# Bench absorbance reader for microplates and cuvettes

**Who and why**
- Teaching, food and biochemistry labs measure protein, nucleic acid and enzyme samples. They want one bench instrument for 96- and 384-well plates and for a single cuvette.

**What it must do**
- Read at any wavelength from 230 to 900 nm, set in steps of 1 nm, with a bandwidth of 2.5 nm or less.
- Read a 96-well plate at one wavelength in 20 s.
- Hold plates at up to 40 °C in a room at 18 °C.
- Take a plate from above, by hand or gripper, under its own weight, and read it in a repeatable position.
- Give the plate back by hand with the power off, with a pull of 15 N at most.

**What it must fit**
- Plates 127.76 x 85.48 x 14.35 mm, wells at 9 or 4.5 mm pitch.
- Cuvettes 12.5 x 12.5 x 45 mm, read 15 mm above their base.
- Mains 100 to 240 V through an IEC C14 inlet; 8-way mini-DIN and 25-way D-sub data ports.

**Limits**
- 650 mm wide, 430 mm deep, 250 mm high when closed. Nothing may reach past that footprint during loading.
- 15 kg, so that one person can move it.
- An 8 N press anywhere on the plate during loading must not jam it.
- 30 ml spilled from a plate must not reach mains parts.
- No ultraviolet light may reach the user.
- IEC 61010-1, with V-0 plastic round mains parts. Wiped with 70% ethanol.

**Making and cost**
- 1,000 a year, at a works cost of 2,400 euros.
- We build laboratory instruments in small series. Tooling is written off over five years. Three fitters assemble by hand, without special stations.

# The design

**How many beams, and which way the plate travels**

I start with the 20 s. One beam and a two-way stage would need 96 stops, about 0.2 s each with the move. Eight beams in a row need only 12 stops, or 1.6 s each, and the plate then moves along one line. So I take eight beams at 9 mm pitch.

A 384-well plate has sixteen rows at 4.5 mm. Sixteen beams would need 34 lenses with the reference path, against 18 for eight beams, and my 6.8 mm lenses don't fit a 4.5 mm pitch. The cost target settles it: I keep eight beams and shift the read head 2.25 mm to either side. A stepper turns a 14 mm eccentric in a slot of the head, which rides on a bought linear guide.

Next is the direction of loading. From the chamber's left wall to the nose of the extended drawer I need about 500 mm. That can't fit into 430 mm of depth, but it fits the width. The drawer therefore comes out to the right, over a shelf that is part of the housing, and its nose ends in line with the housing's side.

**A drawer that reaches far on short bearings**

The last 384-well column and the loading position lie 271.75 mm apart. The chamber walls are 317 mm apart, so a 44 mm carriage gives 273 mm of travel. It runs on two 8 mm steel rods, 136 mm apart, with two lined bushes on the rear rod and one on the front. The front rod's seats are slots, so the carriage sets it parallel before its screws are tightened.

The worst load is 8 N at the plate's outer edge, 183 mm from the carriage's middle: 1,460 N mm. If the rear rod takes it all as a simply supported beam, its end turns by 1,460 x 317 / (3 x 3.98e7) = 0.004 rad, or 0.8 mm at the nose. Bush play adds about 0.3 mm. The drawer runs 4 mm above the shelf, so 1.1 mm of sag is harmless.

For the drive I compare a lead screw with a toothed belt. A screw of 0.8 mm pitch needs 341 turns for the stroke and locks when the power fails. The belt moves 40 mm a turn and lets the user pull the drawer out. A leaf catch keeps the drawer in when the motor is off.

The nest is 128.5 x 86.3 mm, about 0.8 mm larger than the plate each way, so a plate drops in. That is too loose for small wells. A sprung acetal pusher therefore presses one corner at 45 degrees, towards two fixed walls. A full plate weighs about 0.9 N and resists with some 0.3 N of friction; I estimate 1.3 N at the pusher, which gives 0.9 N each way. In the last 2.5 mm of the outward stroke the chamber wall stops the pusher's post and swings it clear.

**Any wavelength from one lamp**

Fixed filters can't give any wavelength on request, so I need a monochromator. A xenon flash lamp and fused silica optics cover the ultraviolet. I use one concave mirror of 100 mm focal length and a grating of 1,200 lines/mm. A 0.2 mm slit passes 0.2 x 833 / 100 = 1.7 nm.

A stepper directly on the grating would jump about 50 nm a step near zero order. Instead an M5 lead screw pushes a 50 mm sine arm, so wavelength is proportional to screw travel. One step of 0.004 mm gives 1,643 x 0.004 / 50 = 0.13 nm, and the 38 degree swing reaches 1,643 x sin 38 = 1,010 nm. A spring takes up the backlash. Light of 230 nm returns in second order at 460 nm, so a nine-place wheel carries order filters.

A bought silica bundle of ten legs feeds eight wells, the cuvette and a reference diode. The reference corrects for differences between flashes. The cuvette holder stands on the chamber roof, with a 12.8 mm pocket, a leaf spring and a drain.

**Warm air, cooling air and spills**

A fan blows through a 50 W heater and a perforated box under the parked plate. The air returns through a duct moulded into the base, which also catches spills and drains to the bench. Foam insulates the chamber: 5 mm on roof, front and rear, 4 mm on the floor. Cooling air has its own path, from a filter underneath to a rear fan. The supply and inlet stand behind the chamber.

Heater, lamp, fans and motors add up to about 71 W if all run together, so a bought closed 108 W supply at 24 V is enough.

**What each piece is made from**

The read head, monochromator, lamp and rods need one stiff datum, so they stand on a 5 mm deck. In aluminium its outline weighs 2.0 kg; in steel it would weigh 5.9 kg, too much of the 15 kg. It is laser cut, then drilled and tapped.

The shelf, ramp, duct and screw posts would take many folded and joined pieces in sheet. Over 5,000 sets I can pay for moulds, so base, cover, bezel, lid and board hatch are injection moulded in PC-ABS V0. The moulds ask for draft, even walls (3.5 mm in base and cover) and slides for side openings. Door, door frame, cuvette well and filter cover are ABS.

Chamber hood, rear panel and motor bracket are laser-cut, folded aluminium, with bends of at least one thickness. Drawer, carriage, lens blocks and monochromator housing are milled from 6061 and black anodised; they need inside corners that a cutter can reach. The idler's post and the eccentric are turned brass. Foam, display pane and the overlay are die cut. The overlay runs unbroken over the keys, so wiping can't wet the switches.

Motors, guide, rods, belt, optics, lamp, fans, heater, display and supply are bought.

**Building it by hand**

The fitters put feet, filter and intake fan on the base. On the deck they build the chamber floor, read head, walls, rods, drawer and belt. The monochromator is built and closed aside, then screwed down with the lamp and wheel. The hood goes on with the fibre ends threaded through it, followed by the cuvette well, supply and rear panel. The deck is screwed into the base. The cover, complete with panel and door, is screwed on from below. Last, the leads are plugged into the main board and its hatch closes the base. Press fits and inserts take only a bench press and a hot tip. The mirror is set before the main board is in, so the fitters also need a 24 V bench supply and a pulse generator to flash the lamp.

**Check against the brief**

- Wavelength: drive range met, 1,010 nm at the upper end for 900 nm; steps met at 0.13 nm for 1 nm. Light at 230 nm is to be tested.
- Bandwidth: 1.7 nm from the slit; the mirror's errors are to be tested.
- 20 s a plate: to be tested, with 12 stops.
- 40 °C: to be tested. I estimate a loss of 1.5 W/K, so 22 K needs 33 W of the heater's 50 W.
- Loading from above: met, since the pusher is clear and the plate stands 8 mm outside the door frame's face. Repeatability is to be tested.
- Plate out without power: not met during a reading; the force is to be tested, and I estimate 5 to 10 N. If the power fails at the last column, the drawer's nose is 125 mm behind the door frame's face, out of reach; the drawer still needs a hole in its nose, and the user a hook to pull it out through the door.
- Plate, cuvette, mains and data fits: met. The nest is 0.7 and 0.8 mm larger than the plate, the pocket 0.3 mm larger than the cuvette, and the beam 15 mm above its base. The inlet is a C14, the supply takes 100 to 240 V, and the ports have 8 and 25 ways.
- Size: met, 580 x 378 x 219 mm closed of 650 x 430 x 250 mm, with the extended drawer inside the footprint.
- Mass: to be weighed.
- 8 N press: the drawer stays clear of the shelf, with 1.1 mm of sag in 4 mm. The press loads the two rear bushes with 47 + 39 = 86 N, so whether the drawer still slides under it is to be tested.
- Spill: to be tested. Mains parts are outside the chamber, but the air box has holes under the plate, so liquid can wet the 24 V heater. The holes serve even heating, but this stays open: the box's roof must be closed over the heater and its holes moved outwards.
- Ultraviolet: magnets and reed switches at lid and door interlock the lamp; to be tested.
- IEC 61010-1 and ethanol: to be tested. The housing round the mains parts is V0.
- Cost: not costed; parts, moulds and hours must be added up against the 2,400 euros. Eight shifted beams, one shared monochromator, moulded housings and bought drives serve it.

Two more trade-offs remain. The travel has only 1.25 mm to spare at the last 384-well column. The filter cover snaps on without tools, but I expect a firm pull of 20 to 30 N a side.

design.py (build123d, millimetres) builds the pieces and their assembly, and ends with product, the parts list, where each made piece names the folder of its shop programs. Its other words: bodies: what moves as one, the first standing still; joins: how the copies of a body hold; joints: a tree, each at 0 in the pose drawn; stops: copies that meet at the end of a range; loops: pins that close a linkage; couples: gears, screws, belts and cables; followers: pushed along until they touch; springs: their two ends; cables: drawn only; order: each copy with the way it comes from, and how far; show: about six seconds of the product at work; along: threaded on before the wire is fixed; bends: pressed aside as the other moves; in_place: wound, tied or threaded where it sits; yearly: how many are made in a year; spec: the ratings, loads, sizes and flows of such a product. Part 1 of 3:

FILE: design.py
"""Absorbance microplate reader for 96 and 384 wells, with a cuvette port."""
from functools import cache
from math import asin, cos, degrees, radians, sin, sqrt, tan

from build123d import *


UP, DOWN, RIGHT, LEFT, BACK, FRONT = (0, 0, 1), (0, 0, -1), (1, 0, 0), (-1, 0, 0), (0, 1, 0), (0, -1, 0)
ADD, CUT, KEEP = Mode.ADD, Mode.SUBTRACT, Mode.INTERSECT
PITCH = {3: 0.5, 4: 0.7, 5: 0.8}
CLEAR = {3: 3.4, 4: 4.5}
pin_d = 2  # hinge and flag pins
magnet_d, magnet_h = 6, 1.5  # in lid and door, for the lamp's interlock

# ---- housing
wall, seam, reveal = 3.5, 71, 0.4
half_w, front_y, rear_y = 290, -182, 188
front_draft, rear_draft, left_draft, side_draft = 3, 2, 2.5, 6
brow_y, brow_z, slope, slope_run = -177, 167, 20.5, 137
hood_y, hood_z, side_x = -25, 186, 141.8
block_x, block_y, block_z = 272, 41, 178
shelf_z, bumper_x, bumper_y = 88, -184, -190
ramp_x, ramp_half, ramp_depth = (140, 267), 83, 10
rim_z, foot_h, skirt_x, skirt_y, skirt_draft = 56, 13, 267, (-158.5, 176.5), 1.5
rib_pitch, rib_count = 11.2, 47
feet = [(x, y, foot_h) for x in (-239, 239) for y in (-122, 135)]
channel_xs, channel_y, channel_w = (-205, -35, 240), 170, 20
# cover screws: x, y, foot of the well, joint, end of the cover's boss
cover_posts = [*[(x, channel_y, rim_z, 150, (hood_z if x < side_x else block_z) - wall) for x in channel_xs], (-246, -88, foot_h, 150, 196.5), (250, -170, rim_z, 72, 84.5)]
tongues = [((-280, bumper_x - 6), front_y, 1), ((bumper_x + 12, 280), bumper_y, 1), ((-280, 280), rear_y, -1)]
fan_x, fan_z, fan_pitch, grille_w, grille_top = 40, 119, 82.5, 96, 161
inlet_x, inlet_z, inlet_notch = 178, 93, (76, 112)
port_z, dsub_x, din_x, port_screw_xs = 33, -3.5, 59, (-43.5, 36, 74)
intake, filter_size = (-150, -50), 104
duct_x, duct_w, duct_t, hatch_t = (-24, 96.5), 72, 1.8, 2.5

# ---- control panel: x across, v up the slope, n out of it
bezel_x, bezel_v, recess = (-190, 111.3), (18, 137), 5
crown_r, crown_h, skin = 400, 4.45, 2.5
overlay_x, overlay_v, overlay_t = (-155.5, 19.7), (40, 117), 0.2
keypad_x, display_v, display_window = -73.5, 90, (82, 18)
pane_size, pane_t, pane_sunk = (88, 24), 1, 0.2
key_w, key_h, read_h, key_t, key_travel = 19, 9, 12, 1, 0.3
keys = [(keypad_x + x, v) for x, v in ((-51, 68), (-27.5, 68), (-27.5, 54), (0, 68), (0, 54), (27.5, 68), (51, 68), (27.5, 53.5))]
key_board_n, key_board_v, switch_hs = -8.35, 75, (12.5, 12)  # the crown is higher over the upper row of switches
key_screws = [(keypad_x + x, v) for x, v in ((-52, 53), (52, 53), (-62.5, 101), (62.5, 101), (0, 43))]
bezel_screws = [(x, v, -recess - wall) for x in (-180, 12) for v in (55, 100)]
lid_x, lid_seat, lid_open = (20.6, 111), -2.7, 125
hinge_v, hinge_n, hinge_r, knuckle = 131, 2.1, 2.6, 15
port_x, port_w, port_v, tab_w = sum(lid_x) / 2, 67, (40, 116), 31
lid_magnet = (36, 28.5, -2.4)

# ---- door
lane = -60  # middle of the drawer's path
frame_x, frame_half, frame_z, door_half, door_top, door_t = 143, 81, (79, 137), 76, 134, 2.5
pivot_x, pivot_z, pivot_r, door_open, door_bore = 147.4, 84.5, 2.2, 94, 1.97
doorway_w, doorway_z, door_magnet_z = 130, (89, 128), 130  # the sill stands higher than the shelf
coil_d, coil_wire, coil_turns, coil_pitch = 3.2, 0.6, 16, 0.7

# ---- toggle of the mains switch; depths from the rocker's pivot
rocker_x, rocker_swing, trunnion_d, trunnion_l = 19, 16, 2, 13.6
stem_w, stem_l, plunger_d, plunger_top, plunger_nose = 5, 14, 3, 8, 15
toggle_d, toggle_wire, toggle_free, toggle_l = 2.8, 0.4, 12.5, 9
blade_t, blade_slope = 0.6, 15
stem_stop = stem_l * sin(radians(rocker_swing / 2)) + stem_w / 2 * cos(radians(rocker_swing / 2))
blade_ridge = (plunger_nose * cos(radians(rocker_swing / 2 + blade_slope)) + plunger_d / 2) / cos(radians(blade_slope))

# ---- chassis and chamber
deck_t, deck_z, board_t = 5, 66, 1.6
deck_posts = [(-170, -135), (100, -135), (-170, 42), (60, 10), (-150, 150), (200, 140)]
chamber_x, chamber_y, chamber_h, end_t, hood_t, foam_t = (-199, 118), (-161, 42), 74, 8, 1.5, 5
wall_screw_ys, floor_foam_t = (-145, 12), 4
park_x, travel = 61, (-119, 154)
drawer_z, drawer_t, drawer_half, ledge = 92, 10, 58, 3
plate_size, nest_size, nest_shift = (127.76, 85.48), (128.5, 86.3), (-0.35, -0.4)  # SBS plate and nest
pusher_at, pusher_h, pusher_post, pusher_stop, pusher_swing = (-86, -18.9, 4), 5.8, (-5.5, -31), 5.5, 5.6
rod_seat, rod_sunk = 8.02, 3
carriage_l, carriage_h, rod_y, rod_z, bush_d = 44, 22, 68, 103, 10
carriage_x = chamber_x[1] - travel[1] - carriage_l / 2
belt_y, pulley_r, pulley_xs, clamp_x = 23, 6.1, (-232, 107), -12
pulley_y = belt_y + 1 + pulley_r
air_box_x, air_box_size, pad_t, probe_at = 65, (104, 90, 20), 2, (40, 3, deck_z)
head_x, head_z, lower_h, post_h, upper_h, post_y = -5, 76, 14, 27, 20.5, -90
channels = [9 * k - 31.5 for k in range(8)]  # SBS rows, pitch 9
guide, cam_x, throw, head_flag = (-28, -25), -60, 2.25, (-57, 3)
eccentric_d, eccentric_h, shaft_bore, ferrule_bore = 14, 16, 5.02, 3.02
lens_d, lens_edge, lens_sag, lens_bed, ferrule_z, ferrule_l = 6.8, 1.3, 1.15, 4, 15, 10  # biconvex, f 6.8: the fibre is imaged in the middle of the well
detector_screws, dowel_seats = [(0, 42), (0, -60)], (3.98, 4.02)
holder_h, cuvette_y, cuvette_floor, cuvette_beam, cuvette_pocket = 25.5, -95, 3.5, 15, 12.8  # cuvette holder
drain_at, drain_y, spigot_h = (5.3, -12, 4.5), -171.5, 7
main_board_at, main_board_size = (10, 85, 25), (200, 110)
supply_at, panel_y, panel_t = (190, 90), 179, 2
harness, chamber_harness, heater_harness, motor_harness = (75, 85), (-110, 0), (107, -60), (-232, -35)

# ---- Ebert monochromator, focal length 100, 1200 lines a mm; origin on the grating's axis
mono_at, mono_x, mono_half, mono_h, mono_floor, mono_wall = (-150, 96), (-100, 28), 42, 54, 12, 6
beam_z, slit_x, slit_y, focal, lens_gap = 38, 21, 17, 100, 32
mirror_x, mirror_size, mount_t = -86, (56, 24), 6
arm_l, arm_z, arm_swing, spring_x, spring_y = 50, 13, 38, -22, -30
screw_x, screw_z, nut_l, nut_flag = -63, 20, 14, (-46, -13.5)
wheel_r, wheel_places, wheel_flag, ear = 28, 9, 17, 22
wheel_d, wheel_t, hub_d, hub_h = 70, 3, 14, 9
bearing_seat, exit_bore, arm_seats = 10.99, 6.02, (4.98, 2.98)

PANEL = Pos(0, brow_y, brow_z) * Rot(slope, 0, 0)
PORTS = Pos(fan_x, skirt_y[1] - (seam - port_z) * tan(radians(skirt_draft)), port_z) * Rot(90 - skirt_draft, 0, 0)
SIDE = Pos(side_x, lane, seam) * Rot(0, -side_draft, 0)
DOOR = Pos(pivot_x, lane, pivot_z)
LID = PANEL * Pos(0, hinge_v, hinge_n)
REAR = Pos(fan_x, panel_y, deck_z)
STEM = Rot(-rocker_swing / 2, 0, 0)
DRAWER = Pos(park_x, lane, drawer_z)
PUSHER = DRAWER * Pos(pusher_at)
CARRIAGE = Pos(carriage_x, lane, drawer_z)
HEAD = Pos(head_x, lane, head_z)
UPPER = HEAD * Pos(0, 0, lower_h)
CAM = Pos(head_x + cam_x, lane + guide[1], deck_z)
AIR = Pos(air_box_x, lane, deck_z)
HEATER = AIR * Pos(0, 0, pad_t)
HATCH = Pos(*main_board_at[:2], foot_h)
HOLDER = Pos(port_x, cuvette_y, deck_z + chamber_h + hood_t)
DRAIN = HOLDER * Pos(drain_at)
MONO = Pos(*mono_at, deck_z)
MIRROR = MONO * Pos(mirror_x, 0, beam_z)  # its axis lies level with slit, grating and exit
ARM = MONO * Pos(0, 0, arm_z)
SINE = MONO * Pos(screw_x, mono_half, screw_z) * Rot(90, 0, 0) * Rot(0, 0, 35)
SOURCE = MONO * Pos(slit_x + lens_gap - 3, slit_y, 0)
WHEEL = SOURCE * Pos(-16, 0, beam_z + wheel_r) * Rot(0, 90, 0)
WHEEL_MOTOR = SOURCE * Pos(6, 0, beam_z + wheel_r) * Rot(0, -90, 0) * Rot(0, 0, 90)


# ---- features
def span(middle, size):
    return middle - size / 2, middle + size / 2


def grown(ends, by):
    return ends[0] - by, ends[1] + by


def grid(x, y, z, dx, dy):
    return [(u, v, z) for u in span(x, dx) for v in span(y, dy)]


def level(points, z):
    return [(*p[:2], z) for p in points]


def within(frame, points):
    return [tuple((frame * Pos(p)).position) for p in points]


def seats(points, way, frame=Location()):
    """Places whose -z points along way."""
    return [frame * Plane(p, z_dir=-Vector(way)).location for p in points]


def block(x, y, z, r=0, angle=0, mode=ADD, at=((0, 0),)):
    """A rectangle with corners r, extruded from z[0] to z[1] and narrowing by the draft angle; one at each offset."""
    plane = Plane((sum(x) / 2, sum(y) / 2, z[0]), RIGHT, UP if z[1] > z[0] else DOWN)
    with BuildPart() as part:
        with BuildSketch(plane):
            RectangleRounded(x[1] - x[0], y[1] - y[0], r) if r else Rectangle(x[1] - x[0], y[1] - y[0])
        extrude(amount=abs(z[1] - z[0]))
        if angle:
            draft(part.faces() - part.faces().filter_by(Axis.Z), plane, angle)
    with Locations(*at):
        add(part.part, mode=mode)


def prism(plane, corners, extent, mode=ADD):
    """A polygon of (u, v) or (u, v, radius), extruded along the plane's normal."""
    with BuildSketch(plane.offset(extent[0])) as profile:
        Polygon(*[c[:2] for c in corners], align=None)
        for u, v, r in (c for c in corners if len(c) > 2):
            fillet(profile.vertices().sort_by_distance((u, v))[0], r)
    extrude(profile.sketch, extent[1] - extent[0], dir=plane.z_dir, mode=mode)


def beside(path, by):
    """The corners of a path, moved to its left."""
    points = [Vector(p[:2]) for p in path]
    normals = [(b - a).normalized().rotate(Axis.Z, 90) for a, b in zip(points, points[1:])]
    mitres = [normals[0], *[(m + n) / (1 + m.dot(n)) for m, n in zip(normals, normals[1:])], normals[-1]]
    return [tuple(p + m * by)[:2] for p, m in zip(points, mitres)]


def folded(plane, path, t, r, extent):
    """Sheet of thickness t to the left of a path, with bends of inside radius r."""
    far, p = beside(path, t), [Vector(q) for q in path]
    lefts = [(b - a).cross(c - b).Z > 0 for a, b, c in zip(p, p[1:], p[2:])]
    near_side = [path[0], *[(*q, r + t * left) for q, left in zip(path[1:], lefts)], path[-1]]
    far_side = [far[0], *[(*q, r + t * (not left)) for q, left in zip(far[1:], lefts)], far[-1]]
    prism(plane, near_side + far_side[::-1], extent)


def pegs(points, way, d, length, angle=0, mode=ADD):
    with Locations(*seats(points, way)):
        ends = dict(align=(Align.CENTER, Align.CENTER, Align.MAX), mode=mode)
        Cone(d / 2 - length * tan(radians(angle)), d / 2, length, **ends) if angle else Cylinder(d / 2, length, **ends)


def holes(points, way, d, depth, angle=0):
    pegs(points, way, d, depth, angle, CUT)


def tapped(points, way, m, depth):
    """A blind thread, with the tap drill three pitches deeper."""
    holes(points, way, m, depth)
    holes(points, way, m - PITCH[m], depth + 3 * PITCH[m])


def lean(value, angle, z):
    """Where a drafted face that crosses the seam at value lies at height z."""
    return value + abs(z - seam) * tan(radians(angle))


def hull(inset, front, top, rear, left, right):
    """A drafted body on one side of the seam, drawn in by inset. front, rear, left, right: (place at the seam, draft, edge radius);
    top: its height, or the corners (y, z, radius) of its side view. An inset body runs on past the seam."""
    if not isinstance(top, list):
        top = [(lean(y, angle, top), top, r) for y, angle, r in (front, rear)]
    way = 1 if top[0][1] > seam else -1
    foot = lambda face: (face[0] - 20 * tan(radians(face[1])), seam - 20 * way)
    tip = lambda face: (face[0] + 160 * tan(radians(face[1])), seam + 160 * way)
    side = beside([foot(front), *top, foot(rear)], -way * inset)
    with BuildPart() as part:
        prism(Plane.YZ, [side[0], *[(*p, max(c[2] - inset, 1.5)) for p, c in zip(side[1:], top)], side[-1]], (-300, 300))
        prism(Plane.XZ, beside([foot(left), tip(left), tip(right), foot(right)], -way * inset), (-200, 200), KEEP)
        for end, face in ((0, left), (-1, right)):
            edges = part.faces().sort_by(Axis.X)[end].edges()
            fillet(edges - edges.sort_by(Axis.Z, reverse=way < 0)[:1], max(face[2] - inset, 1))
    return part.part


# ---- housing
def on_slope(v, n=0):
    return within(PANEL, [(0, v, n)])[0][1:]


@cache
def cover_form(inset):
    """The cover as a solid, drawn in by inset."""
    rear, right = (rear_y, -rear_draft, 6), (half_w, -2, 4)
    ridge = (brow_y + slope_run, brow_z + slope_run * tan(radians(slope)), 6)
    skyline = [(lean(front_y, front_draft, brow_z), brow_z, 6), ridge, (hood_y, hood_z, 6), (lean(rear_y, -rear_draft, hood_z), hood_z, 6)]
    with BuildPart() as ramp:
        block((100, 280), grown(span(lane, 2 * ramp_half), inset), (shelf_z, 70), angle=5)
        fall = ramp_depth / (ramp_x[1] - ramp_x[0])
        prism(Plane.XZ, [(90, shelf_z - inset - fall * (ramp_x[1] - 90)), (ramp_x[1], shelf_z - inset), (ramp_x[1], 99), (90, 99)], (-200, 200), KEEP)
    with BuildPart() as pocket:
        block(grown(bezel_x, inset + 0.8), grown((on_slope(bezel_v[0])[0] - 1.2, on_slope(bezel_v[1], -recess)[0] + 0.5), inset), (222, 160), 1.5 + inset, 0.7)
        split(bisect_by=Plane(PANEL).offset(-recess - inset))
    with BuildPart() as part:
        add(hull(inset, (bumper_y, 2, 8), shelf_z, rear, (bumper_x, 2, 7.5), right))  # shelf and bumper
        add(ramp.part, mode=CUT)
        add(hull(inset, (front_y, front_draft), skyline, rear, (-half_w, left_draft, 5), (side_x, -side_draft, 4)))  # console and hood
        add(hull(inset, (block_y, 3, 6), block_z, rear, (100, 3, 4), (block_x, -3, 4)))  # rear block
        add(pocket.part, mode=CUT)
        split(bisect_by=Plane.XY.offset(seam + reveal - inset))
    return part.part


def tongue(insets, more, z):
    """Strips along the straight runs of the seam"""
    with BuildPart() as part:
        for x, y, way in tongues:
            block(grown(x, more), sorted(y + way * v for v in insets), z)
        for way in (1, -1):
            block(sorted(way * (half_w - v) for v in insets), grown((front_y + 10, rear_y - 10), more), z)
    return part.part


@cache
def cover_outside():
    with BuildPart() as groove:
        with BuildLine(Plane.YZ):
            FilletPolyline((-26, 0), (0, 0), (7 * tan(radians(rear_draft)), -7), radius=6)
        with BuildSketch(Plane.XZ.offset(26)):
            Polygon((-0.8, -1), (0.8, -1), (1.6, 1), (-1.6, 1), align=None)
        sweep()
    with BuildPart() as part:
        add(cover_form(0))
        for top, places in ((hood_z, range(-24, 11)), (block_z, range(13, 24))):  # grooves along the rear edge
            with Locations(*[(k * rib_pitch - 2, lean(rear_y, -rear_draft, top), top) for k in places]):
                add(groove.part, mode=CUT)
    return part.part


def frame_screws(x):
    return [(x, y, 60.5) for y in (-72, 72)]


def doorway(keep):
    """Its outer (top) or inner (bottom) part; each has the draft of its own half of the mould"""
    with BuildPart() as part:
        block((120, 150), span(lane, doorway_w), doorway_z[::-1] if keep == Keep.TOP else doorway_z, angle=1)
        split(bisect_by=Plane(Pos(136.35, lane, doorway_z[0]) * Rot(0, 89.3, 0)), keep=keep)
    return part.part


def make_cover(drilled=True):
    with BuildPart() as bosses:
        for x, y, _, joint, end in cover_posts:
            pegs([(x, y, joint)], UP, 10, 50, -0.7)
            holes([(x, y, joint)], UP, 5, 8)
            holes([(x, y, joint)], UP, 4.7, end - joint, 0.5)
    with BuildPart() as openings:
        add([doorway(Keep.TOP), doorway(Keep.BOTTOM)])
        block(span(fan_x, grille_w + 2), (180, 200), (seam, grille_top), angle=1)
        block(span(inlet_x, inlet_notch[0]), (180, 200), (seam, inlet_notch[1]), angle=1)
        block((-171, 3), (on_slope(28)[0], on_slope(128)[0]), (160, 215), 4, 1)  # under the keypad
        block(span(port_x, 89), (-149, -53), (160, 215), 4, 1)  # round the cuvette well
    with BuildPart() as room:
        add(cover_form(wall))
        add(bosses.part, mode=CUT)
        add([openings.part, tongue((1.7, 5), 0.5, (seam, seam + 3.3))])
    with BuildPart() as part:
        add(cover_outside())
        add(room.part, mode=CUT)
        if drilled:
            holes(within(PANEL, level(bezel_screws, -recess - 4)), Plane(PANEL).z_dir, 3.4, 5)
            holes(within(SIDE, frame_screws(-4)), Plane(SIDE).x_dir, 3.4, 5)
    return part.part


@cache
def base_form(inset):
    """The base as a solid, drawn in by inset."""
    right = (half_w, -2, 4)
    with BuildPart() as part:
        add(hull(inset, (skirt_y[0], skirt_draft, 3), foot_h, (skirt_y[1], -skirt_draft, 3), (-skirt_x, skirt_draft, 2.5), (skirt_x, -skirt_draft, 2.5)))
        block(span(0, channel_w + 3 + 2 * inset), (-11.5 - inset, 40), (foot_h - 1, rim_z + inset), 9 + inset, 2, CUT, [(x, channel_y) for x in channel_xs])
        add(hull(inset, (front_y, 2, 6), rim_z, (rear_y, -2, 6), (-half_w, 2, 5), right))
        add(hull(inset, (bumper_y, 2, 8), rim_z, (-140, -2, 8), (bumper_x, 2, 7.5), right))
        split(bisect_by=Plane.XY.offset(seam - reveal + inset), keep=Keep.BOTTOM)
    return part.part


screw_wells = [*[p[:4] for p in cover_posts], *[(x, y, foot_h, deck_z - deck_t) for x, y in deck_posts]]
main_board_screws = grid(0, 0, 0, main_board_size[0] - 10, main_board_size[1] - 10) + [(0, 0, 0)]
hatch_screws = grid(0, 0, -hatch_t, main_board_size[0] + 16, 80)
intake_screws = grid(*intake, foot_h, fan_pitch, fan_pitch)


def wells(thickness):
    """The hollow posts in which the cover's and the deck's screws sit: their bores, or with a thickness their outsides"""
    with BuildPart() as part:
        for x, y, foot, top in screw_wells:
            d = 10 + 2 * thickness + 2 * (top - foot) * tan(radians(1))
            pegs([(x, y, foot + thickness / 2)], UP, d, top - foot - (thickness / 2 or 3), 1)
    return part.part


@cache
def base_outside():
    with BuildPart() as part:
        add([base_form(0), wells(2.5)])
        add(wells(0), mode=CUT)
        ribs = [((k - rib_count // 2) * rib_pitch, skirt_y[0]) for k in range(rib_count)]
        block(span(0, 3.8), (-0.5, 3), (rim_z + 1, foot_h + 0.5), angle=1, at=ribs)
    return part.part


def make_base():
    floor, top, hatch_posts = foot_h + wall, deck_z - deck_t, within(HATCH, hatch_screws)
    spigot, duct_y = (port_x + drain_at[0], drain_y), span(lane, duct_w)
    with BuildPart() as room:
        add(base_form(wall))
        add(wells(2.5), mode=CUT)
        pegs(level(feet, floor), UP, 9, 9, 1, CUT)
        pegs(level(hatch_posts, floor), UP, 7, 5, 1, CUT)
        pegs([(*spigot, rim_z + wall)], UP, 5, spigot_h, 1, CUT)  # for the cuvette port's drain hose
        # the chamber's air returns to its fan through this duct, which is also the spill tray
        block(grown(duct_x, duct_t), grown(duct_y, duct_t), (top, floor), 5, -0.5, CUT)
        block(duct_x, duct_y, (top, floor), 3, 0.5)
        block(span(air_box_x + 10, 4), span(duct_y[1], 8), (top, top - 4), angle=1)  # for the fan's lead
    with BuildPart() as openings:
        for k in range(-4, 5):  # intake slots, too narrow for a finger
            block(span(intake[0], 2 * round(sqrt(43 ** 2 - (9.5 * k) ** 2))), span(intake[1] + 9.5 * k, 6.5), (floor, foot_h), 3, 1)
        pegs([(x, y, z) for x, y, _, z in screw_wells], DOWN, CLEAR[4], 3)
        pegs(level(feet, floor + 9), DOWN, 3.5, 9 + wall, 0.5)
        pegs(level(hatch_posts, floor + 5), DOWN, 2.4, 5 + wall, 0.5)
        block(*[span(middle, size + 4) for middle, size in zip(main_board_at, main_board_size)], (floor, foot_h), 3, 1)
        pegs([(head_x, lane, floor)], DOWN, 6, wall, 1)  # the tray drains to the bench
        pegs([(*spigot, rim_z + wall + spigot_h)], DOWN, 2.8, wall + spigot_h, 0.5)
        pegs(level(intake_screws, floor), DOWN, 5.4, wall, 1)
        block(span(0, 3.6), span(0, 13), (floor, foot_h), angle=1, at=[(x, intake[1]) for x in span(intake[0], filter_size)])
        block(span(fan_x + dsub_x, 56), (165, 180), span(port_z, 15))
        pegs([(fan_x + din_x, 180, port_z)], FRONT, 12.5, 15)
        pegs([(fan_x + x, 180, port_z) for x in port_screw_xs], FRONT, 3.5, 15)
    with BuildPart() as plaques:  # over the ports
        for x, w in ((dsub_x, 46), (din_x, 38)):
            block(span(x, w), (10, 15), (-0.5, 0.5), 1)
    with BuildPart() as part:
        add(base_outside())
        add([room.part, openings.part], mode=CUT)
        add([tongue((1.9, 3.3), 0, (seam - reveal, seam + 2.6)), PORTS * plaques.part])
    return part.part


def make_hatch():
    """Carries the main board, which is plugged and serviced from below"""
    posts = main_board_at[2] - foot_h
    with BuildPart() as part:
        block(span(0, main_board_size[0] + 28), span(0, main_board_size[1] + 18), (0, -hatch_t), 5, 1)
        pegs(main_board_screws, UP, 6.5, posts, 1)
        holes(level(main_board_screws, posts), DOWN, 2.4, posts - 1, 0.5)
        holes(level(hatch_screws, 0), DOWN, CLEAR[3], hatch_t)
    return part.part


def make_foot():
    with BuildPart() as part:
        pegs([(0, 0, 0)], DOWN, 33, foot_h, 6)
        fillet(part.edges().sort_by(Axis.Z)[0], 2)
        holes([(0, 0, -foot_h)], UP, 14, foot_h - 4, 6)
        holes([(0, 0, 0)], DOWN, 4.5, 4)
    return part.part


def make_filter_cover():
    half, floor = filter_size / 2, 2
    with BuildPart() as part:
        block((-half, half), (-half, half), (0, -8), 5, 1)
        block(grown((-half, half), -2), grown((-half, half), -2), (0, floor - 8), 3, 1, CUT)
        block(span(0, 40), span(0, 4.5), (floor - 8, -8), 2, mode=CUT, at=[(x, y) for x in (-22, 22) for y in range(-40, 41, 8)])
        for way in (1, -1):  # snap arms, freed from the wall by two slits; the barbs ramp both ways, so that the cover pulls off for washing
            block(span(way * half, 6), (-7.5, 7.5), (0, floor - 8), angle=1, mode=CUT)
            arm = [(half - 3, -8), (half + 1.5, -8), (half + 1.6, wall - 0.1), (half + 2.4, wall + 0.5), (half + 2.4, wall + 1.1), (half + 1.1, wall + 3.6), (half + 0.2, wall + 3.6), (half - 0.1, floor - 8), (half - 3, floor - 8)]
            prism(Plane.XZ, [(way * x, z) for x, z in arm], (-6, 6))
    return part.part


def make_air_filter():  # squeezed from 8 to 6
    with BuildPart() as part:
        block(span(0, filter_size - 6), span(0, filter_size - 6), (0, 8), 4)
    return part.part


# ---- control panel
def crowned(x, v, n, depth=0, r=1):
    """A drafted block from level n up to the crown, less depth."""
    with BuildPart() as part:
        block(x, v, (n, 8), r, 1)
        with BuildSketch(Plane.YZ.offset(x[0] - 5)):
            with BuildLine():
                arc = CenterArc((sum(bezel_v) / 2, crown_h - crown_r), crown_r - depth, 70, 40)
                Line(arc @ 0, arc @ 1)
            make_face()
        extrude(amount=x[1] - x[0] + 10, dir=RIGHT, mode=KEEP)
    return part.part


def on_crown(x, v):
    middle = sum(bezel_v) / 2
    return Pos(x, middle, crown_h - crown_r) * Rot(-degrees(asin((v - middle) / crown_r)), 0, 0) * Pos(0, 0, crown_r)


def display_opening():
    block(span(keypad_x, display_window[0]), span(display_v, display_window[1]), (-1, 8), 1, mode=CUT)


PANE = on_crown(keypad_x, display_v) * Pos(0, 0, -pane_sunk - pane_t)
bezel_knuckles = [(lid_x[0] + knuckle, lid_x[0] + 2 * knuckle), (lid_x[1] - 2 * knuckle, lid_x[1] - knuckle)]


@cache
def bezel_outside():
    with BuildPart() as rebate:  # for the pane
        block(*[span(0, size + 0.4) for size in pane_size], (0, 3), 2, -3)
    with BuildPart() as part:
        add(crowned(bezel_x, bezel_v, -recess))
        add(PANE * rebate.part, mode=CUT)
        block((lid_x[0] - 0.6, 120), (10, hinge_v - 3.2), (9, lid_seat), angle=1, mode=CUT)
        for x in ((lid_x[0] - 0.6, bezel_knuckles[0][0]), (bezel_knuckles[1][1], 120)):
            block(x, (120, hinge_v + 3.4), (9, lid_seat), angle=1, mode=CUT)
        for x in bezel_knuckles:
            block(grown(x, -0.25), (hinge_v - hinge_r, hinge_v + 4), (0, hinge_n + hinge_r), angle=1)
            fillet(part.faces().sort_by_distance((sum(x) / 2, hinge_v, 9))[0].edges().sort_by(Axis.Y)[0], hinge_r - 0.1)
    return part.part


def make_bezel(drilled=True):
    opening = span(port_x, port_w)
    with BuildPart() as part:
        add(bezel_outside())
        add(crowned((bezel_x[0] + skin, lid_x[0] - 3), grown(bezel_v, -skin), -recess, skin), mode=CUT)
        block((bezel_knuckles[0][0] + 2, bezel_knuckles[1][1] - 2), (hinge_v - 1, bezel_v[1] - 2), (-recess, -1.2), angle=1, mode=CUT)
        display_opening()
        block(span(0, key_w + 2), span(0, read_h), (-1, 8), 2, mode=CUT, at=keys)  # the overlay flexes over these
        block(grown(opening, 2), grown(port_v, 2), (-recess, -8), 5, 1)  # light lip
        block(opening, port_v, (-8, 0), 3, 1, CUT)
        pegs(level(key_screws, key_board_n), UP, 6, 2.2 - key_board_n, -1)
        holes(level(key_screws, key_board_n), UP, 2.35, 9.5, 0.5)
        pegs(level(bezel_screws, -recess), UP, 6.2, 2.2 + recess, -1)
        holes(level(bezel_screws, -recess), UP, 2.35, 6.7, 0.5)
        if drilled:
            holes([(x[0], hinge_v, hinge_n) for x in bezel_knuckles], RIGHT, pin_d, knuckle)
    return part.part


def make_overlay():
    """Unbroken over the keys, and bonded to the pane all round its window."""
    with BuildPart() as part:
        add(crowned(overlay_x, overlay_v, 0, -overlay_t))
        display_opening()
        add(crowned(bezel_x, bezel_v, -1), mode=CUT)
    return part.part


def make_pane():
    with BuildPart() as part:
        block(*[span(0, size) for size in pane_size], (0, pane_t), 2)
    return part.part


def make_key(height=key_h):
    with BuildPart() as part:
        block(span(0, key_w), span(0, height), (0, key_t), 1)
    return part.part


def make_read_key():
    return make_key(read_h)


lid_knuckles = [(lid_x[0], lid_x[0] + knuckle), (lid_x[1] - knuckle, lid_x[1])]


@cache
def lid_outside():
    edge = hinge_v - 3.8
    with BuildPart() as tab:
        block(span(port_x, tab_w), (bezel_v[0] + 0.5, 50), (lid_seat, 6), 1, 1)
        split(bisect_by=Plane((0, bezel_v[0], 4.8), z_dir=(0, 0.06, 1)), keep=Keep.BOTTOM)
    with BuildPart() as part:
        add([crowned(lid_x, (bezel_v[0] + 0.2, edge), lid_seat), tab.part])
        for x in (lid_x[0] + knuckle, lid_x[1] - knuckle):  # hinge leaves, which also stop the open lid
            block(span(x, 2 * knuckle - 0.6), (edge - 3, edge - 0.1), (0, hinge_n + 0.9), angle=1)
        for x in lid_knuckles:
            block(grown(x, -0.3), (edge - 1, hinge_v), (hinge_n - hinge_r, hinge_n + 0.4))
            pegs([(x[0] + 0.3, hinge_v, hinge_n)], RIGHT, 2 * hinge_r, knuckle - 0.6)
    return part.part


def make_cuvette_lid(drilled=True):
    rib_x, rib_v = span(port_x, port_w - 3), grown(port_v, -1.6)
    with BuildPart() as rib:
        block(rib_x, rib_v, (2.2, -6), 3, 1)
        block(grown(rib_x, -1.5), grown(rib_v, -1.5), (-6, 2.2), 1.5, 1, CUT)
    with BuildPart() as part:
        add(lid_outside())
        add(crowned(grown(lid_x, -2), (bezel_v[0] + 2.2, hinge_v - 6), lid_seat, skin), mode=CUT)
        block(span(port_x, tab_w - 4), (10, 32), (lid_seat, 2.3), angle=1, mode=CUT)  # finger scoop
        add(rib.part)
        pegs([lid_magnet], UP, magnet_d + 3, 2.2, -1)
        holes([lid_magnet], UP, magnet_d + 0.1, magnet_h)
        if drilled:
            holes([(x[0], hinge_v, hinge_n) for x in lid_knuckles], RIGHT, pin_d + 0.15, knuckle)
    return part.part


# ---- door; both pieces are drawn with z out of the side wall and y up, about the pivot
FLAP = DOOR * Plane.YZ.location
frame_face = frame_x - pivot_x
door_magnet = (0, door_magnet_z - pivot_z, frame_face)


def arched(half, low, high, z, angle):
    """A panel whose top edge rises 2.5 in the middle; low and high are heights over the bench."""
    with BuildSketch(Plane.XY.offset(z[0])) as plan:
        with BuildLine():
            Polyline((-half, high - pivot_z), (-half, low - pivot_z), (half, low - pivot_z), (half, high - pivot_z))
            ThreePointArc((half, high - pivot_z), (0, high - pivot_z + 2.5), (-half, high - pivot_z))
        make_face()
    extrude(plan.sketch, z[1] - z[0], dir=UP, taper=angle)


@cache
def frame_outside():
    ear_w = frame_half - door_half - 0.9
    with BuildPart() as lug:
        block(span(0, ear_w), (-2.8, pivot_r), (frame_face, frame_face + door_t))
        block(span(0, ear_w), (-pivot_r, pivot_r), (frame_face + door_t, 0))
        pegs([(-ear_w / 2, 0, 0)], RIGHT, 2 * pivot_r, ear_w)
        block(span(0, ear_w), (-3, pivot_r), (frame_face, 3), angle=1, mode=KEEP)
    with BuildPart() as part:
        arched(frame_half, *frame_z, (-14, frame_face), 1)
        split(bisect_by=Plane(FLAP.inverse() * SIDE * Rot(0, 90, 0)))
        block(span(0, 2 * frame_half - 1), (frame_z[0] - pivot_z + 0.2, -2.7), (frame_face, frame_face + door_t))  # sill
        with Locations(*[(x, 0, 0) for x in span(0, 2 * frame_half - 1 - ear_w)]):
            add(lug.part)
    return part.part


def make_door_frame(drilled=True):
    screws, way = within(FLAP.inverse() * SIDE, frame_screws(0)), Plane(FLAP.inverse() * SIDE).x_dir
    with BuildPart() as hollow:
        arched(frame_half - 2, 92, frame_z[1] - 2, (-14, frame_face - 2), 1)
        pegs(level(screws, frame_face), DOWN, 7, 12, 1, CUT)
    with BuildPart() as part:
        add(frame_outside())
        add(hollow.part, mode=CUT)
        block((-62, 62), (89 - pivot_z, 124 - pivot_z), (-14, frame_face), 2, 1, CUT)
        holes([(x, y + 0.4, z - 1) for x, y, z in screws], UP, 1.4, 6.9)  # cored, then drilled square to the side wall
        if drilled:
            holes(screws, way, 2.3, 6.5)
            holes([(-frame_half, 0, 0), (door_half, 0, 0)], RIGHT, pin_d + 0.1, frame_half - door_half)
    return part.part


def make_door(drilled=True):
    with BuildPart() as part:
        arched(door_half, pivot_z - pivot_r, door_top, (frame_face, frame_face + door_t), 0)
        # the heel is bevelled up past the pivot, so that it swings clear of the frame
        prism(Plane.YZ, [(-pivot_r, frame_face), (0.4, frame_face), (-pivot_r, frame_face + 1.3)], (-door_half, door_half), CUT)
        block((-68, -53), span(door_top - pivot_z, 10), (frame_face, frame_face + 1.3), 2, 1, CUT)  # thumbnail groove
        holes([door_magnet], UP, magnet_d + 0.1, magnet_h)
        x = (13 - door_half, door_half)  # the spring takes the front end of the pivot
        block(x, (-pivot_r, pivot_r), (frame_face + door_t, 0))
        pegs([(x[0], 0, 0)], RIGHT, 2 * pivot_r, x[1] - x[0])
        if drilled:
            holes([(x[0], 0, 0)], RIGHT, door_bore, 15)
            holes([(x[1], 0, 0)], LEFT, door_bore, 21)
    return part.part


door_spring_legs = 5, 9  # on the sill and on the door


def make_door_spring():
    coil = Helix(coil_pitch, coil_turns * coil_pitch, coil_d / 2)
    with BuildPart() as part:
        with BuildSketch(Plane(coil @ 0, z_dir=BACK)):
            Circle(coil_wire / 2)
        sweep(path=coil, is_frenet=True)
        pegs([coil @ 0], FRONT, coil_wire, door_spring_legs[0])
        pegs([coil @ 1], BACK, coil_wire, door_spring_legs[1])
    return part.part


wall_xs = chamber_x[0] - end_t / 2, chamber_x[1] + end_t / 2
wall_feet = [(x, y, deck_z) for x in wall_xs for y in wall_screw_ys]
rod_ends = [[(x, lane + y, rod_z) for y in (-rod_y, rod_y)] for x in grown(chamber_x, end_t)]
rod_l = chamber_x[1] - chamber_x[0] + 2 * rod_sunk
air_box_screws = [(-36, -51, 1), (36, 51, 1)]
heater_screws = [(0, -37, 2), (0, 37, 2)]
chamber_fan_screws = grid(0, 0, -deck_t - 15, 50, 50)
rail_screws = [(guide[0], guide[1] + y, deck_z + 3 - head_z) for y in (-30, 30)]
mono_feet = grid(sum(mono_x) / 2, 0, 0, 100, 60)
source_feet = [(14, -20, 0), (14, 20, 0)]
supply_feet = [(supply_at[0] + x, supply_at[1], deck_z) for x in (-37, 37)]
panel_feet = [(x, -12, panel_t) for x in (-54, 70, 178)]
BRACKET = Pos(pulley_xs[0], pulley_y, deck_z)
bracket_h, bracket_feet = 24.5, [(x, -36, panel_t) for x in (-12, 12)]
drawer_motor_at = (pulley_xs[0], pulley_y, deck_z + bracket_h)
CATCH = Pos(carriage_x + clamp_x + 2.4, belt_y + 2, deck_z)
catch_screws = [(x, 0, 0.5) for x in (40, 47)]
sensor_screw = (10.5, 0, 2.5)
deck_sensors = [*[Pos(carriage_x + clamp_x + x, belt_y + 2, deck_z) * Rot(0, 0, -90) for x in (travel[0] + 3, travel[1] - 3)],
                HEAD * Pos(head_flag[0], head_flag[1] + 2, deck_z - head_z) * Rot(0, 0, 180)]  # off centre: the flag cuts its beam once a turn
sensors = [*deck_sensors, MONO * Pos(*nut_flag, mono_floor), SOURCE * Plane((0, 0, beam_z + wheel_r + wheel_flag), UP, LEFT).location]


def make_deck(drilled=True):
    with BuildPart() as part:
        prism(Plane.XY, [(-262, -166, 5), (130, -166, 5), (130, 55, 5), (258, 55, 5), (258, 178, 5), (-262, 178, 5)], (0, deck_t))
        block(span(0, 22), (-11, 20), (0, deck_t), 10, mode=CUT, at=[(x, channel_y) for x in channel_xs])
        block((-280, cover_posts[3][0] + 11), span(cover_posts[3][1], 22), (0, deck_t), 10, mode=CUT)
        block(span(0, 12), span(0, 70), (0, deck_t), 5.5, mode=CUT, at=[(x, 100) for x in (38, 54, 100)])  # cooling air
        block(span(head_x, 26), span(lane, duct_w - 8), (0, deck_t), 5, mode=CUT)  # warm air and spills go down to the duct
        block(span(pulley_xs[1], 10), span(pulley_y, 5), (0, deck_t), 2.4, mode=CUT)  # the idler slides to tension the belt
        for frame, d in ((CAM, 23), (AIR, 56), (Pos(harness), 22), (Pos(chamber_harness), 22), (Pos(heater_harness), 12), (Pos(motor_harness), 12)):
            holes(level(within(frame, [(0, 0, 0)]), 0), UP, d, deck_t)
        if drilled:
            m3 = (within(AIR, air_box_screws + heater_screws + chamber_fan_screws) + within(HEAD, rail_screws)
                  + [within(s, [sensor_screw])[0] for s in deck_sensors] + within(CATCH, catch_screws) + [probe_at])
            holes(level(m3, 0), UP, 3, deck_t)
            holes(level(deck_posts + within(REAR, panel_feet) + within(BRACKET, bracket_feet), 0), UP, 4, deck_t)
            holes(level(within(CAM, grid(0, 0, 0, 31, 31)) + supply_feet, 0), UP, CLEAR[3], deck_t)
            holes(level(wall_feet + within(MONO, mono_feet) + within(SOURCE, source_feet), 0), UP, CLEAR[4], deck_t)
    return part.part


grille_screws = [(x, 0, z) for x in span(0, fan_pitch) for z in span(fan_z - deck_z, fan_pitch)]
inlet_screws = [(inlet_x - fan_x + x, 0, inlet_z - deck_z) for x in (-32, 32)]
earth_stud = (78, 0, 30)


def make_rear_panel(drilled=True):
    with BuildSketch(Plane.XZ) as grille:
        for row in range(-6, 7):
            for side in (1, -1):  # slots shorten round the fan's hub and screws
                inner = (12.5, 22.3) if -2 < row <= 2 else (1.2, 22.3)
                outer = None if row == -6 else (24.7, 34.5) if row in (-5, 6) else (24.7, 45.8)
                for ends in filter(None, (inner, outer)):
                    with Locations((side * sum(ends) / 2, fan_z - deck_z + 6.4 * row - 1)):
                        SlotOverall(ends[1] - ends[0], 4.4)
    with BuildPart() as part:
        folded(Plane.YZ, [(-20, 0), (0, 0), (0, 102)], panel_t, panel_t, (-60, 186))
        extrude(grille.sketch, panel_t, mode=CUT)
        block(span(inlet_x - fan_x, 54), (-panel_t, 0), span(inlet_z - deck_z, 28), mode=CUT)
        holes(grille_screws, FRONT, 5.2, panel_t)
        holes(inlet_screws, FRONT, 3.6, panel_t)
        holes(panel_feet, DOWN, CLEAR[4], panel_t)
        if drilled:
            holes([earth_stud], FRONT, 4, panel_t)
    return part.part


port_t, din_flange = 3, 3.6
port_screws = [(x, 0, 0) for x in port_screw_xs]
jack_screws = [(x, 0, wall - 1) for x in span(dsub_x, 47)]  # D-sub 25
din_screws = [(x, 0, wall + port_t + din_flange) for x in span(din_x, 20)]


def make_port_plate(drilled=True):
    with BuildPart() as part:
        block((-50, 81), (-10, 10), (0, port_t), 2)
        block(span(dsub_x, 40), span(0, 11), (0, port_t), 1, mode=CUT)
        holes([(din_x, 0, 0)], UP, 12.3, port_t)
        if drilled:
            holes(level(port_screws + jack_screws + din_screws, 0), UP, 3, port_t)
    return part.part


def wall_window(y, z, x=span(0, end_t), r=4.5):
    prism(Plane.YZ, [(u, v - deck_z, r) for u, v in ((y[0], z[0]), (y[1], z[0]), (y[1], z[1]), (y[0], z[1]))], x, CUT)


def end_wall(inward):
    """The outline, rod seats and edge threads that both ends of the chamber have.
    The rear rod is fixed; the front one floats sideways until the carriage has set it parallel."""
    (y0, y1), face = chamber_y, inward * end_t / 2
    prism(Plane.YZ, [(y0, 0), (y1, 0), (y1, chamber_h, 2), (y0, chamber_h, 2)], span(0, end_t))
    holes([(end_t / 2, y, z - deck_z) for _, y, z in rod_ends[0]], LEFT, CLEAR[4], end_t)
    holes([(face, lane + rod_y, rod_z - deck_z)], (-inward, 0, 0), rod_seat, rod_sunk)
    wall_window(span(lane - rod_y, rod_seat + 1), span(rod_z, rod_seat), sorted((face, face - inward * rod_sunk)), 3.2)
    tapped([(0, y, 0) for y in wall_screw_ys], UP, 4, 9)
    tapped([(0, y, chamber_h) for y in wall_screw_ys], DOWN, 3, 8)


def make_left_wall():
    with BuildPart() as part:
        end_wall(1)
        wall_window((belt_y - 3, chamber_y[1] + 10), span(rod_z, 14))  # for the belt
    return part.part


def make_right_wall():
    """A corner left standing in the drawer's window stops the pusher's post, and so frees the plate."""
    (y0, y1), post = span(lane, 2 * drawer_half + 5), lane + pusher_at[1] + pusher_post[1]
    low, step, high = (drawer_z + z - deck_z for z in (-2, drawer_t + 2, 24))
    with BuildPart() as part:
        end_wall(-1)
        prism(Plane.YZ, [(y0, low, 4.5), (y1, low, 4.5), (y1, high, 4.5), (post + 4.5, high, 4.5), (post + 4.5, step, 1), (y0, step, 4.5)], span(0, end_t), CUT)
        wall_window((post - 6, post + 15), (drawer_z + 4, drawer_z + 24), (-end_t / 2, pusher_stop - end_t / 2))
    return part.part


hood_screws = [(x, y, deck_z + chamber_h + hood_t) for x in wall_xs for y in wall_screw_ys]
holder_feet = [(-20, 10, 0), (20, 10, 0)]
fibre_slot = span(head_x, 12), (lane + post_y - 5, lane + channels[-1] + 7)  # the bundle's free ends pass through it


def make_chamber_hood():
    (y0, y1), hem = grown(chamber_y, 0.2), 0.7 * floor_foam_t - chamber_h
    with BuildPart() as part:
        folded(Plane.YZ, [(y0, hem), (y0, 0), (y1, 0), (y1, hem)], hood_t, hood_t, grown(chamber_x, end_t))
        block(*fibre_slot, (0, hood_t), 3, mode=CUT)
        holes(level(hood_screws + within(HOLDER, holder_feet), 0), UP, 3.6, hood_t)
    return part.part


def make_roof_foam():
    with BuildPart() as part:
        block(grown(chamber_x, -2), grown(chamber_y, -1), (0, foam_t), 3)
        block(span(head_x, 5), fibre_slot[1], (0, foam_t), 1.5, mode=CUT)
        block(span(port_x, 58), (cuvette_y - 13, cuvette_y + 25), (0, foam_t), 2, mode=CUT)
        block(span(port_x + drain_at[0], 10), (chamber_y[0], cuvette_y), (0, foam_t), mode=CUT)  # for the drain hose
    return part.part


def make_floor_foam():
    """Closed cells: it keeps the heat off the deck, and seals the hood's skirts against spills and light."""
    z = 0, floor_foam_t
    with BuildPart() as part:
        block(chamber_x, grown(chamber_y, hood_t + 0.2), z, 1)
        block((head_x + cam_x - 13, air_box_x), (lane + guide[1] - 39, lane + duct_w / 2), z, 2, mode=CUT)  # under the read head
        block(span(air_box_x, air_box_size[0] + 4), span(lane, air_box_size[1] + 26), z, mode=CUT)
        block(span(0, 9), (-16, 9), z, 2, mode=CUT, at=[tuple(s.position)[:2] for s in deck_sensors[:2]])
        block((-3, 55), span(0, 12), z, 2, mode=CUT, at=[tuple(CATCH.position)[:2]])
        for (x, y), size in ((chamber_harness, 30), ((pulley_xs[1], pulley_y), 16), (probe_at[:2], 16)):
            block(span(x, size), span(y, size), z, 2, mode=CUT)
    return part.part


def make_side_foam():
    with BuildPart() as part:
        block(chamber_x, span(0, chamber_h - 6), (0, foam_t), 3)
    return part.part


def make_air_box():
    x, y, h = air_box_size[0] / 2, air_box_size[1] / 2, air_box_size[2] - 1
    with BuildPart() as part:
        folded(Plane.YZ, [(-y - 12, 0), (1 - y, 0), (1 - y, h), (y - 1, h), (y - 1, 0), (y + 12, 0)], 1, 1, (3 - x, x - 3))
        folded(Plane.XZ, [(1 - x, 0.3), (1 - x, h), (x - 1, h), (x - 1, 0.3)], 1, 1, (3 - y, y - 3))
        holes([(15 * i, 15 * j, h) for i in range(-3, 4) for j in range(-2, 3)], UP, 6, 1)
        holes(air_box_screws, DOWN, 3.6, 1)
    return part.part


def make_heater_pad():
    with BuildPart() as part:
        block(span(0, 62), span(0, 84), (0, pad_t), 3)
        block(span(0, 50), span(0, 52), (0, pad_t), 3, mode=CUT)
        holes(level(heater_screws, 0), UP, 3.6, pad_t)
    return part.part


# ---- drawer
tail = carriage_x - park_x
nose, air_slot_x = 75, -70.5
tail_screws = grid(0, 0, carriage_h - 3.5, 28, 80)
jaw_screws = [(clamp_x, belt_y - lane + 3, z) for z in span(rod_z - drawer_z, 13)]
bushes = [(-carriage_l / 2, rod_y), (carriage_l / 2 - 10, rod_y), (-5, -rod_y)]
pusher_anchor, pusher_spring_l, pusher_wire = (8, -14, pusher_h), 36, 0.5
anchor_d, spring_d, spring_wire = 4, 4, 0.4
drawer_anchor = (pusher_at[0] + pusher_anchor[0], pusher_at[1] + pusher_anchor[1] + pusher_spring_l + anchor_d, drawer_t)


def make_drawer():
    nest_x, nest_y = span(nest_shift[0], nest_size[0]), span(nest_shift[1], nest_size[1])
    with BuildPart() as part:
        prism(Plane.XY, [(tail - carriage_l / 2, -drawer_half), (nose, -drawer_half, 8), (nose, drawer_half, 8), (tail - carriage_l / 2, drawer_half)], (0, drawer_t))
        block(nest_x, nest_y, (drawer_t, ledge), mode=CUT)
        block(grown(nest_x, 1), grown(nest_y, 1), (drawer_t, drawer_t - 1), angle=45, mode=CUT)  # lead-in
        holes(grid(*nest_shift, drawer_t, *nest_size), DOWN, 8, drawer_t - ledge)
        block(span(0, 118), span(0, 77), (0, ledge), 4.5, mode=CUT)
        block((-12, 18), (-70, 70), (drawer_t, ledge + 2), mode=CUT)  # room for fingers or a gripper
        block((-99, -56), (-55, -11), (drawer_t, pusher_at[2]), 3.2, mode=CUT)  # room for the pusher
        block(span(air_slot_x, 6.6), grown((channels[0], channels[-1]), 4), (0, drawer_t), 3.2, mode=CUT)  # the beams read air here, with the door shut
        holes([(nest_x[0] + 10, nest_y[1] + 8, drawer_t)], DOWN, 4, 0.5)  # A1
        holes(level(within(Pos(tail, 0), tail_screws) + [pusher_at, drawer_anchor], 0), UP, 3, drawer_t)
    return part.part


def make_pusher():
    """Its slanted face pushes the plate's corner to the nest's rear and right walls; its heel stops it in an empty nest."""
    with BuildPart() as part:
        prism(Plane.XY, [(-5, 7.3, 4), (-9, -34.5, 3), (22, -30, 1), (26, -26, 1), (11, -11, 3.2), (11, 7.3, 1)], (0, pusher_h))
        pegs([(*pusher_post, pusher_h)], UP, 5, 9)
        holes([(0, 0, 0)], UP, 4.1, pusher_h)
        holes([pusher_anchor], DOWN, 3, pusher_h)
    return part.part


def make_coil(length, wire):
    with BuildPart() as part:
        pegs([(0, 0, 0)], UP, spring_d, length)
        holes([(0, 0, 0)], UP, spring_d - 2 * wire, length)
    return part.part


def make_pusher_spring():
    return make_coil(pusher_spring_l, pusher_wire)


def make_carriage():
    half, pad = carriage_l / 2, belt_y - lane
    with BuildPart() as part:
        prism(Plane.XY, [(-half, -rod_y - 9), (half, -rod_y - 9), (half, pad - 2), (clamp_x + 12, pad - 2, 9), (clamp_x + 8, pad), (-half, pad)], (0, carriage_h))
        block((-half, half), span(0, 2 * drawer_half + 0.4), (0, drawer_t), mode=CUT)
        holes([(-half, y, rod_z - drawer_z) for y in (-rod_y, rod_y)], RIGHT, bush_d, carriage_l)
        holes(tail_screws, DOWN, CLEAR[3], carriage_h)
        holes(tail_screws, UP, 6, 3.5)
        tapped([(x, pad, z) for x, _, z in jaw_screws], FRONT, 3, 6)
    return part.part


def make_belt_jaw():
    """Clamps the belt; its tongue is the drawer's flag."""
    low = deck_z + floor_foam_t + 1 - rod_z
    with BuildPart() as part:
        prism(Plane.XY, [(-8, 11, 2), (-8, -11, 2), (-4, -11), (-4, low, 1.5), (4, low, 1.5), (4, -11), (8, -11, 2), (8, 11, 2)], (0, 2))
        holes([(0, z + drawer_z - rod_z, 0) for _, _, z in jaw_screws], UP, CLEAR[3], 2)
    return part.part


def make_drawer_catch():
    """Its knee stands before the flag of the parked drawer and keeps it in with about 5 N; the motor drives over it."""
    with BuildPart() as part:
        folded(Plane.XZ, [(0, 3.6), (4.2, 7.1), (34, 0), (52, 0)], 0.5, 2, (-4, 4))
        holes(catch_screws, DOWN, 3.2, 0.5)
    return part.part

def make_motor_bracket():
    with BuildPart() as part:
        folded(Plane.YZ, [(-44, 0), (-24, 0), (-24, bracket_h), (20, bracket_h)], panel_t, panel_t, (-20, 20))
        holes([(0, 0, bracket_h)], UP, 22.6, panel_t)
        holes(grid(0, 0, bracket_h, 31, 31), UP, 3.6, panel_t)
        holes(bracket_feet, DOWN, CLEAR[4], panel_t)
    return part.part


idler_post_d, idler_seat, idler_journal = 12, rod_z - 4.5 - deck_z, (4.98, 9.2)
idler_threads, tommy_d = ((4, 9), (3, 7)), 3.2


def make_idler_post():
    with BuildPart() as part:
        pegs([(0, 0, 0)], UP, idler_post_d, idler_seat)
        pegs([(0, 0, idler_seat)], UP, *idler_journal)
        holes([(idler_post_d / 2, 0, idler_seat - 10)], LEFT, tommy_d, idler_post_d)  # a bar here pulls the belt tight and holds the post
        tapped([(0, 0, 0)], UP, *idler_threads[0])
        tapped([(0, 0, idler_seat + idler_journal[1])], DOWN, *idler_threads[1])
    return part.part


# ---- read head
post_screws = [(x, post_y, 3.5) for x in (-11, 11)]
dowels = [(x, post_y, 0) for x in (-17.5, 17.5)]
guide_screws = grid(*guide, lower_h - 4.5, 15, 16)
fibre_ys = [*channels, post_y]
ferrule_screw_z = post_h + upper_h - 3.5
ferrule_screws = [(6.5, y, ferrule_screw_z) for y in channels] + [(0, post_y - 6.5, ferrule_screw_z)]


def make_lower_block():
    wing = guide[1] - 22, guide[1] + 34
    with BuildPart() as part:
        prism(Plane.XY, [(22, post_y - 8), (22, post_y + 8), (16, post_y + 20, 6.5), (16, 48), (-16, 48), (-16, wing[1], 6.5), (cam_x - 16, wing[1], 3), (cam_x - 16, wing[0], 3), (-16, wing[0], 6.5),
                         (-16, post_y + 20, 6.5), (-22, post_y + 8), (-22, post_y - 8)], (0, lower_h))
        holes(dowels, UP, dowel_seats[0], lower_h)
        block(span(cam_x, 24), span(guide[1], eccentric_d + 0.06), (0, lower_h), 4.5, mode=CUT)  # the eccentric's slot
        for y in (span(0, 74), span(post_y, 11)):
            block((-5.5, 5.5), y, (0, 2.5), 4.5, mode=CUT)
        holes([(0, y, 0) for y in fibre_ys], UP, 5, lower_h)
        holes([(0, y, lower_h) for y in fibre_ys], DOWN, lens_d + 0.05, lens_bed)
        holes(level(guide_screws + post_screws, 0), UP, CLEAR[3], lower_h)
        holes(guide_screws, UP, 6, 4.5)
        holes(post_screws, DOWN, 6, 3.5)
        holes([(*head_flag, 0)], UP, pin_d, lower_h)
        tapped(level(detector_screws, 0), UP, 3, 6)
    return part.part


def make_upper_block():
    top = post_h + upper_h
    with BuildPart() as part:
        half = [(22, post_y - 8), (22, post_y + 8), (8, post_y + 8, 6.5), (8, 40)]
        prism(Plane.XY, half + [(-x, *rest) for x, *rest in half[::-1]], (0, top))
        block((-25, 25), (post_y + 8, 50), (0, post_h), mode=CUT)
        holes([(0, y, top) for y in fibre_ys], DOWN, ferrule_bore, upper_h)
        holes([(0, y, post_h) for y in channels], UP, lens_d + 0.05, lens_bed)
        holes([(0, post_y, 0)], UP, lens_d + 0.05, post_h + lens_bed)  # the reference beam passes beside the plate
        holes(dowels, UP, dowel_seats[1], 10)
        holes(level(dowels, top), DOWN, 5, top - 10)
        tapped(level(post_screws, 0), UP, 3, 7)
        holes([(8, y, z) for _, y, z in ferrule_screws[:8]], LEFT, 3, 8)
        holes([(0, post_y - 8, ferrule_screw_z)], BACK, 3, 8)
    return part.part


def make_eccentric():
    with BuildPart() as part:
        pegs([(0, 0, 0)], UP, eccentric_d, eccentric_h)
        holes([(-throw, 0, 0)], UP, shaft_bore, eccentric_h)
        holes([(eccentric_d / 2, 0, 4)], LEFT, 3, eccentric_d / 2 + throw)
    return part.part


# ---- cuvette port
well_t = 2
well_screws = [(x, 19, holder_h + well_t) for x in (-16, 16)]
leaf_screw = (0, 19, holder_h + well_t + 0.3)
cuvette_beam_z = cuvette_floor + cuvette_beam
relief_d, corner_reliefs = 4.5, grid(0, 0, holder_h, cuvette_pocket - 2.2, cuvette_pocket - 2.2)


def make_cuvette_holder():
    pocket = span(0, cuvette_pocket)
    with BuildPart() as part:
        block((-28, 28), (-12, 24), (0, holder_h))
        block(pocket, pocket, (holder_h, cuvette_floor), mode=CUT)
        block(grown(pocket, 0.8), grown(pocket, 0.8), (holder_h, holder_h - 0.8), angle=45, mode=CUT)  # lead-in
        holes(corner_reliefs, DOWN, relief_d, holder_h - cuvette_floor)
        block(span(0, 6.6), (0, 12.5), (holder_h, 16), 3.2, mode=CUT)  # room for the leaf
        holes([(-28, 0, cuvette_beam_z)], RIGHT, 4, 56)
        holes([(-28, 0, cuvette_beam_z)], RIGHT, 7.05, 16)
        holes([(28, 0, cuvette_beam_z)], LEFT, 8.3, 16)
        holes([(28, 0, cuvette_beam_z)], LEFT, 11, 10.5)  # TO-5 flange and tab
        tapped([drain_at], BACK, 5, 4)  # opens into a corner of the pocket, at its floor
        holes([(-20, 0, holder_h)], DOWN, 3, holder_h - cuvette_beam_z)
        tapped(level([*well_screws, leaf_screw], holder_h), DOWN, 3, 7)
        tapped(holder_feet, UP, 3, 8)
    return part.part


@cache
def well_outside():
    with BuildPart() as part:
        block(span(0, 80), (-50, 36), (0, 50), 5, -1)
        split(bisect_by=Plane((HOLDER * Pos(0, 0, holder_h)).inverse() * PANEL).offset(-recess - 0.6), keep=Keep.BOTTOM)
    return part.part


def make_cuvette_well():
    with BuildPart() as part:
        add(well_outside())
        block(span(0, 80 - 2 * well_t), grown((-50, 36), -well_t), (well_t, 50), 3, -1, CUT)
        block((-7.5, 7.5), (-7.5, 13), (0, well_t), 1, mode=CUT)
        holes(level([*well_screws, leaf_screw], 0), UP, CLEAR[3], well_t)
    return part.part


def make_cuvette_spring():
    """Its knee stands 0.5 into the cuvette; z = 0 is the well's floor."""
    with BuildPart() as part:
        folded(Plane.YZ, [(7.8, -10.8), (5.75, -8), (10, 0), (23, 0)], 0.3, 1.2, (-2.75, 2.75))
        holes([(*leaf_screw[:2], 0)], UP, 3.2, 0.3)
    return part.part


# ---- monochromator and source
lid_screws = grid(sum(mono_x) / 2, 0, mono_h + panel_t, mono_x[1] - mono_x[0] - 8, 2 * mono_half - 8)
ears = [(-ear, 0, -1.5), (ear, 0, -1.5)]
exit_screw = (mono_x[1] - 3.5, -slit_y, beam_z + 3 + 12)
lead_hole = -23, mono_floor + 3
mirror_adjusters = [(mono_x[0], y, beam_z + z) for y, z in ((-20, -7), (20, -7), (0, 10))]
lamp_screws = [(0, y, beam_z) for y in (-16, 16)]
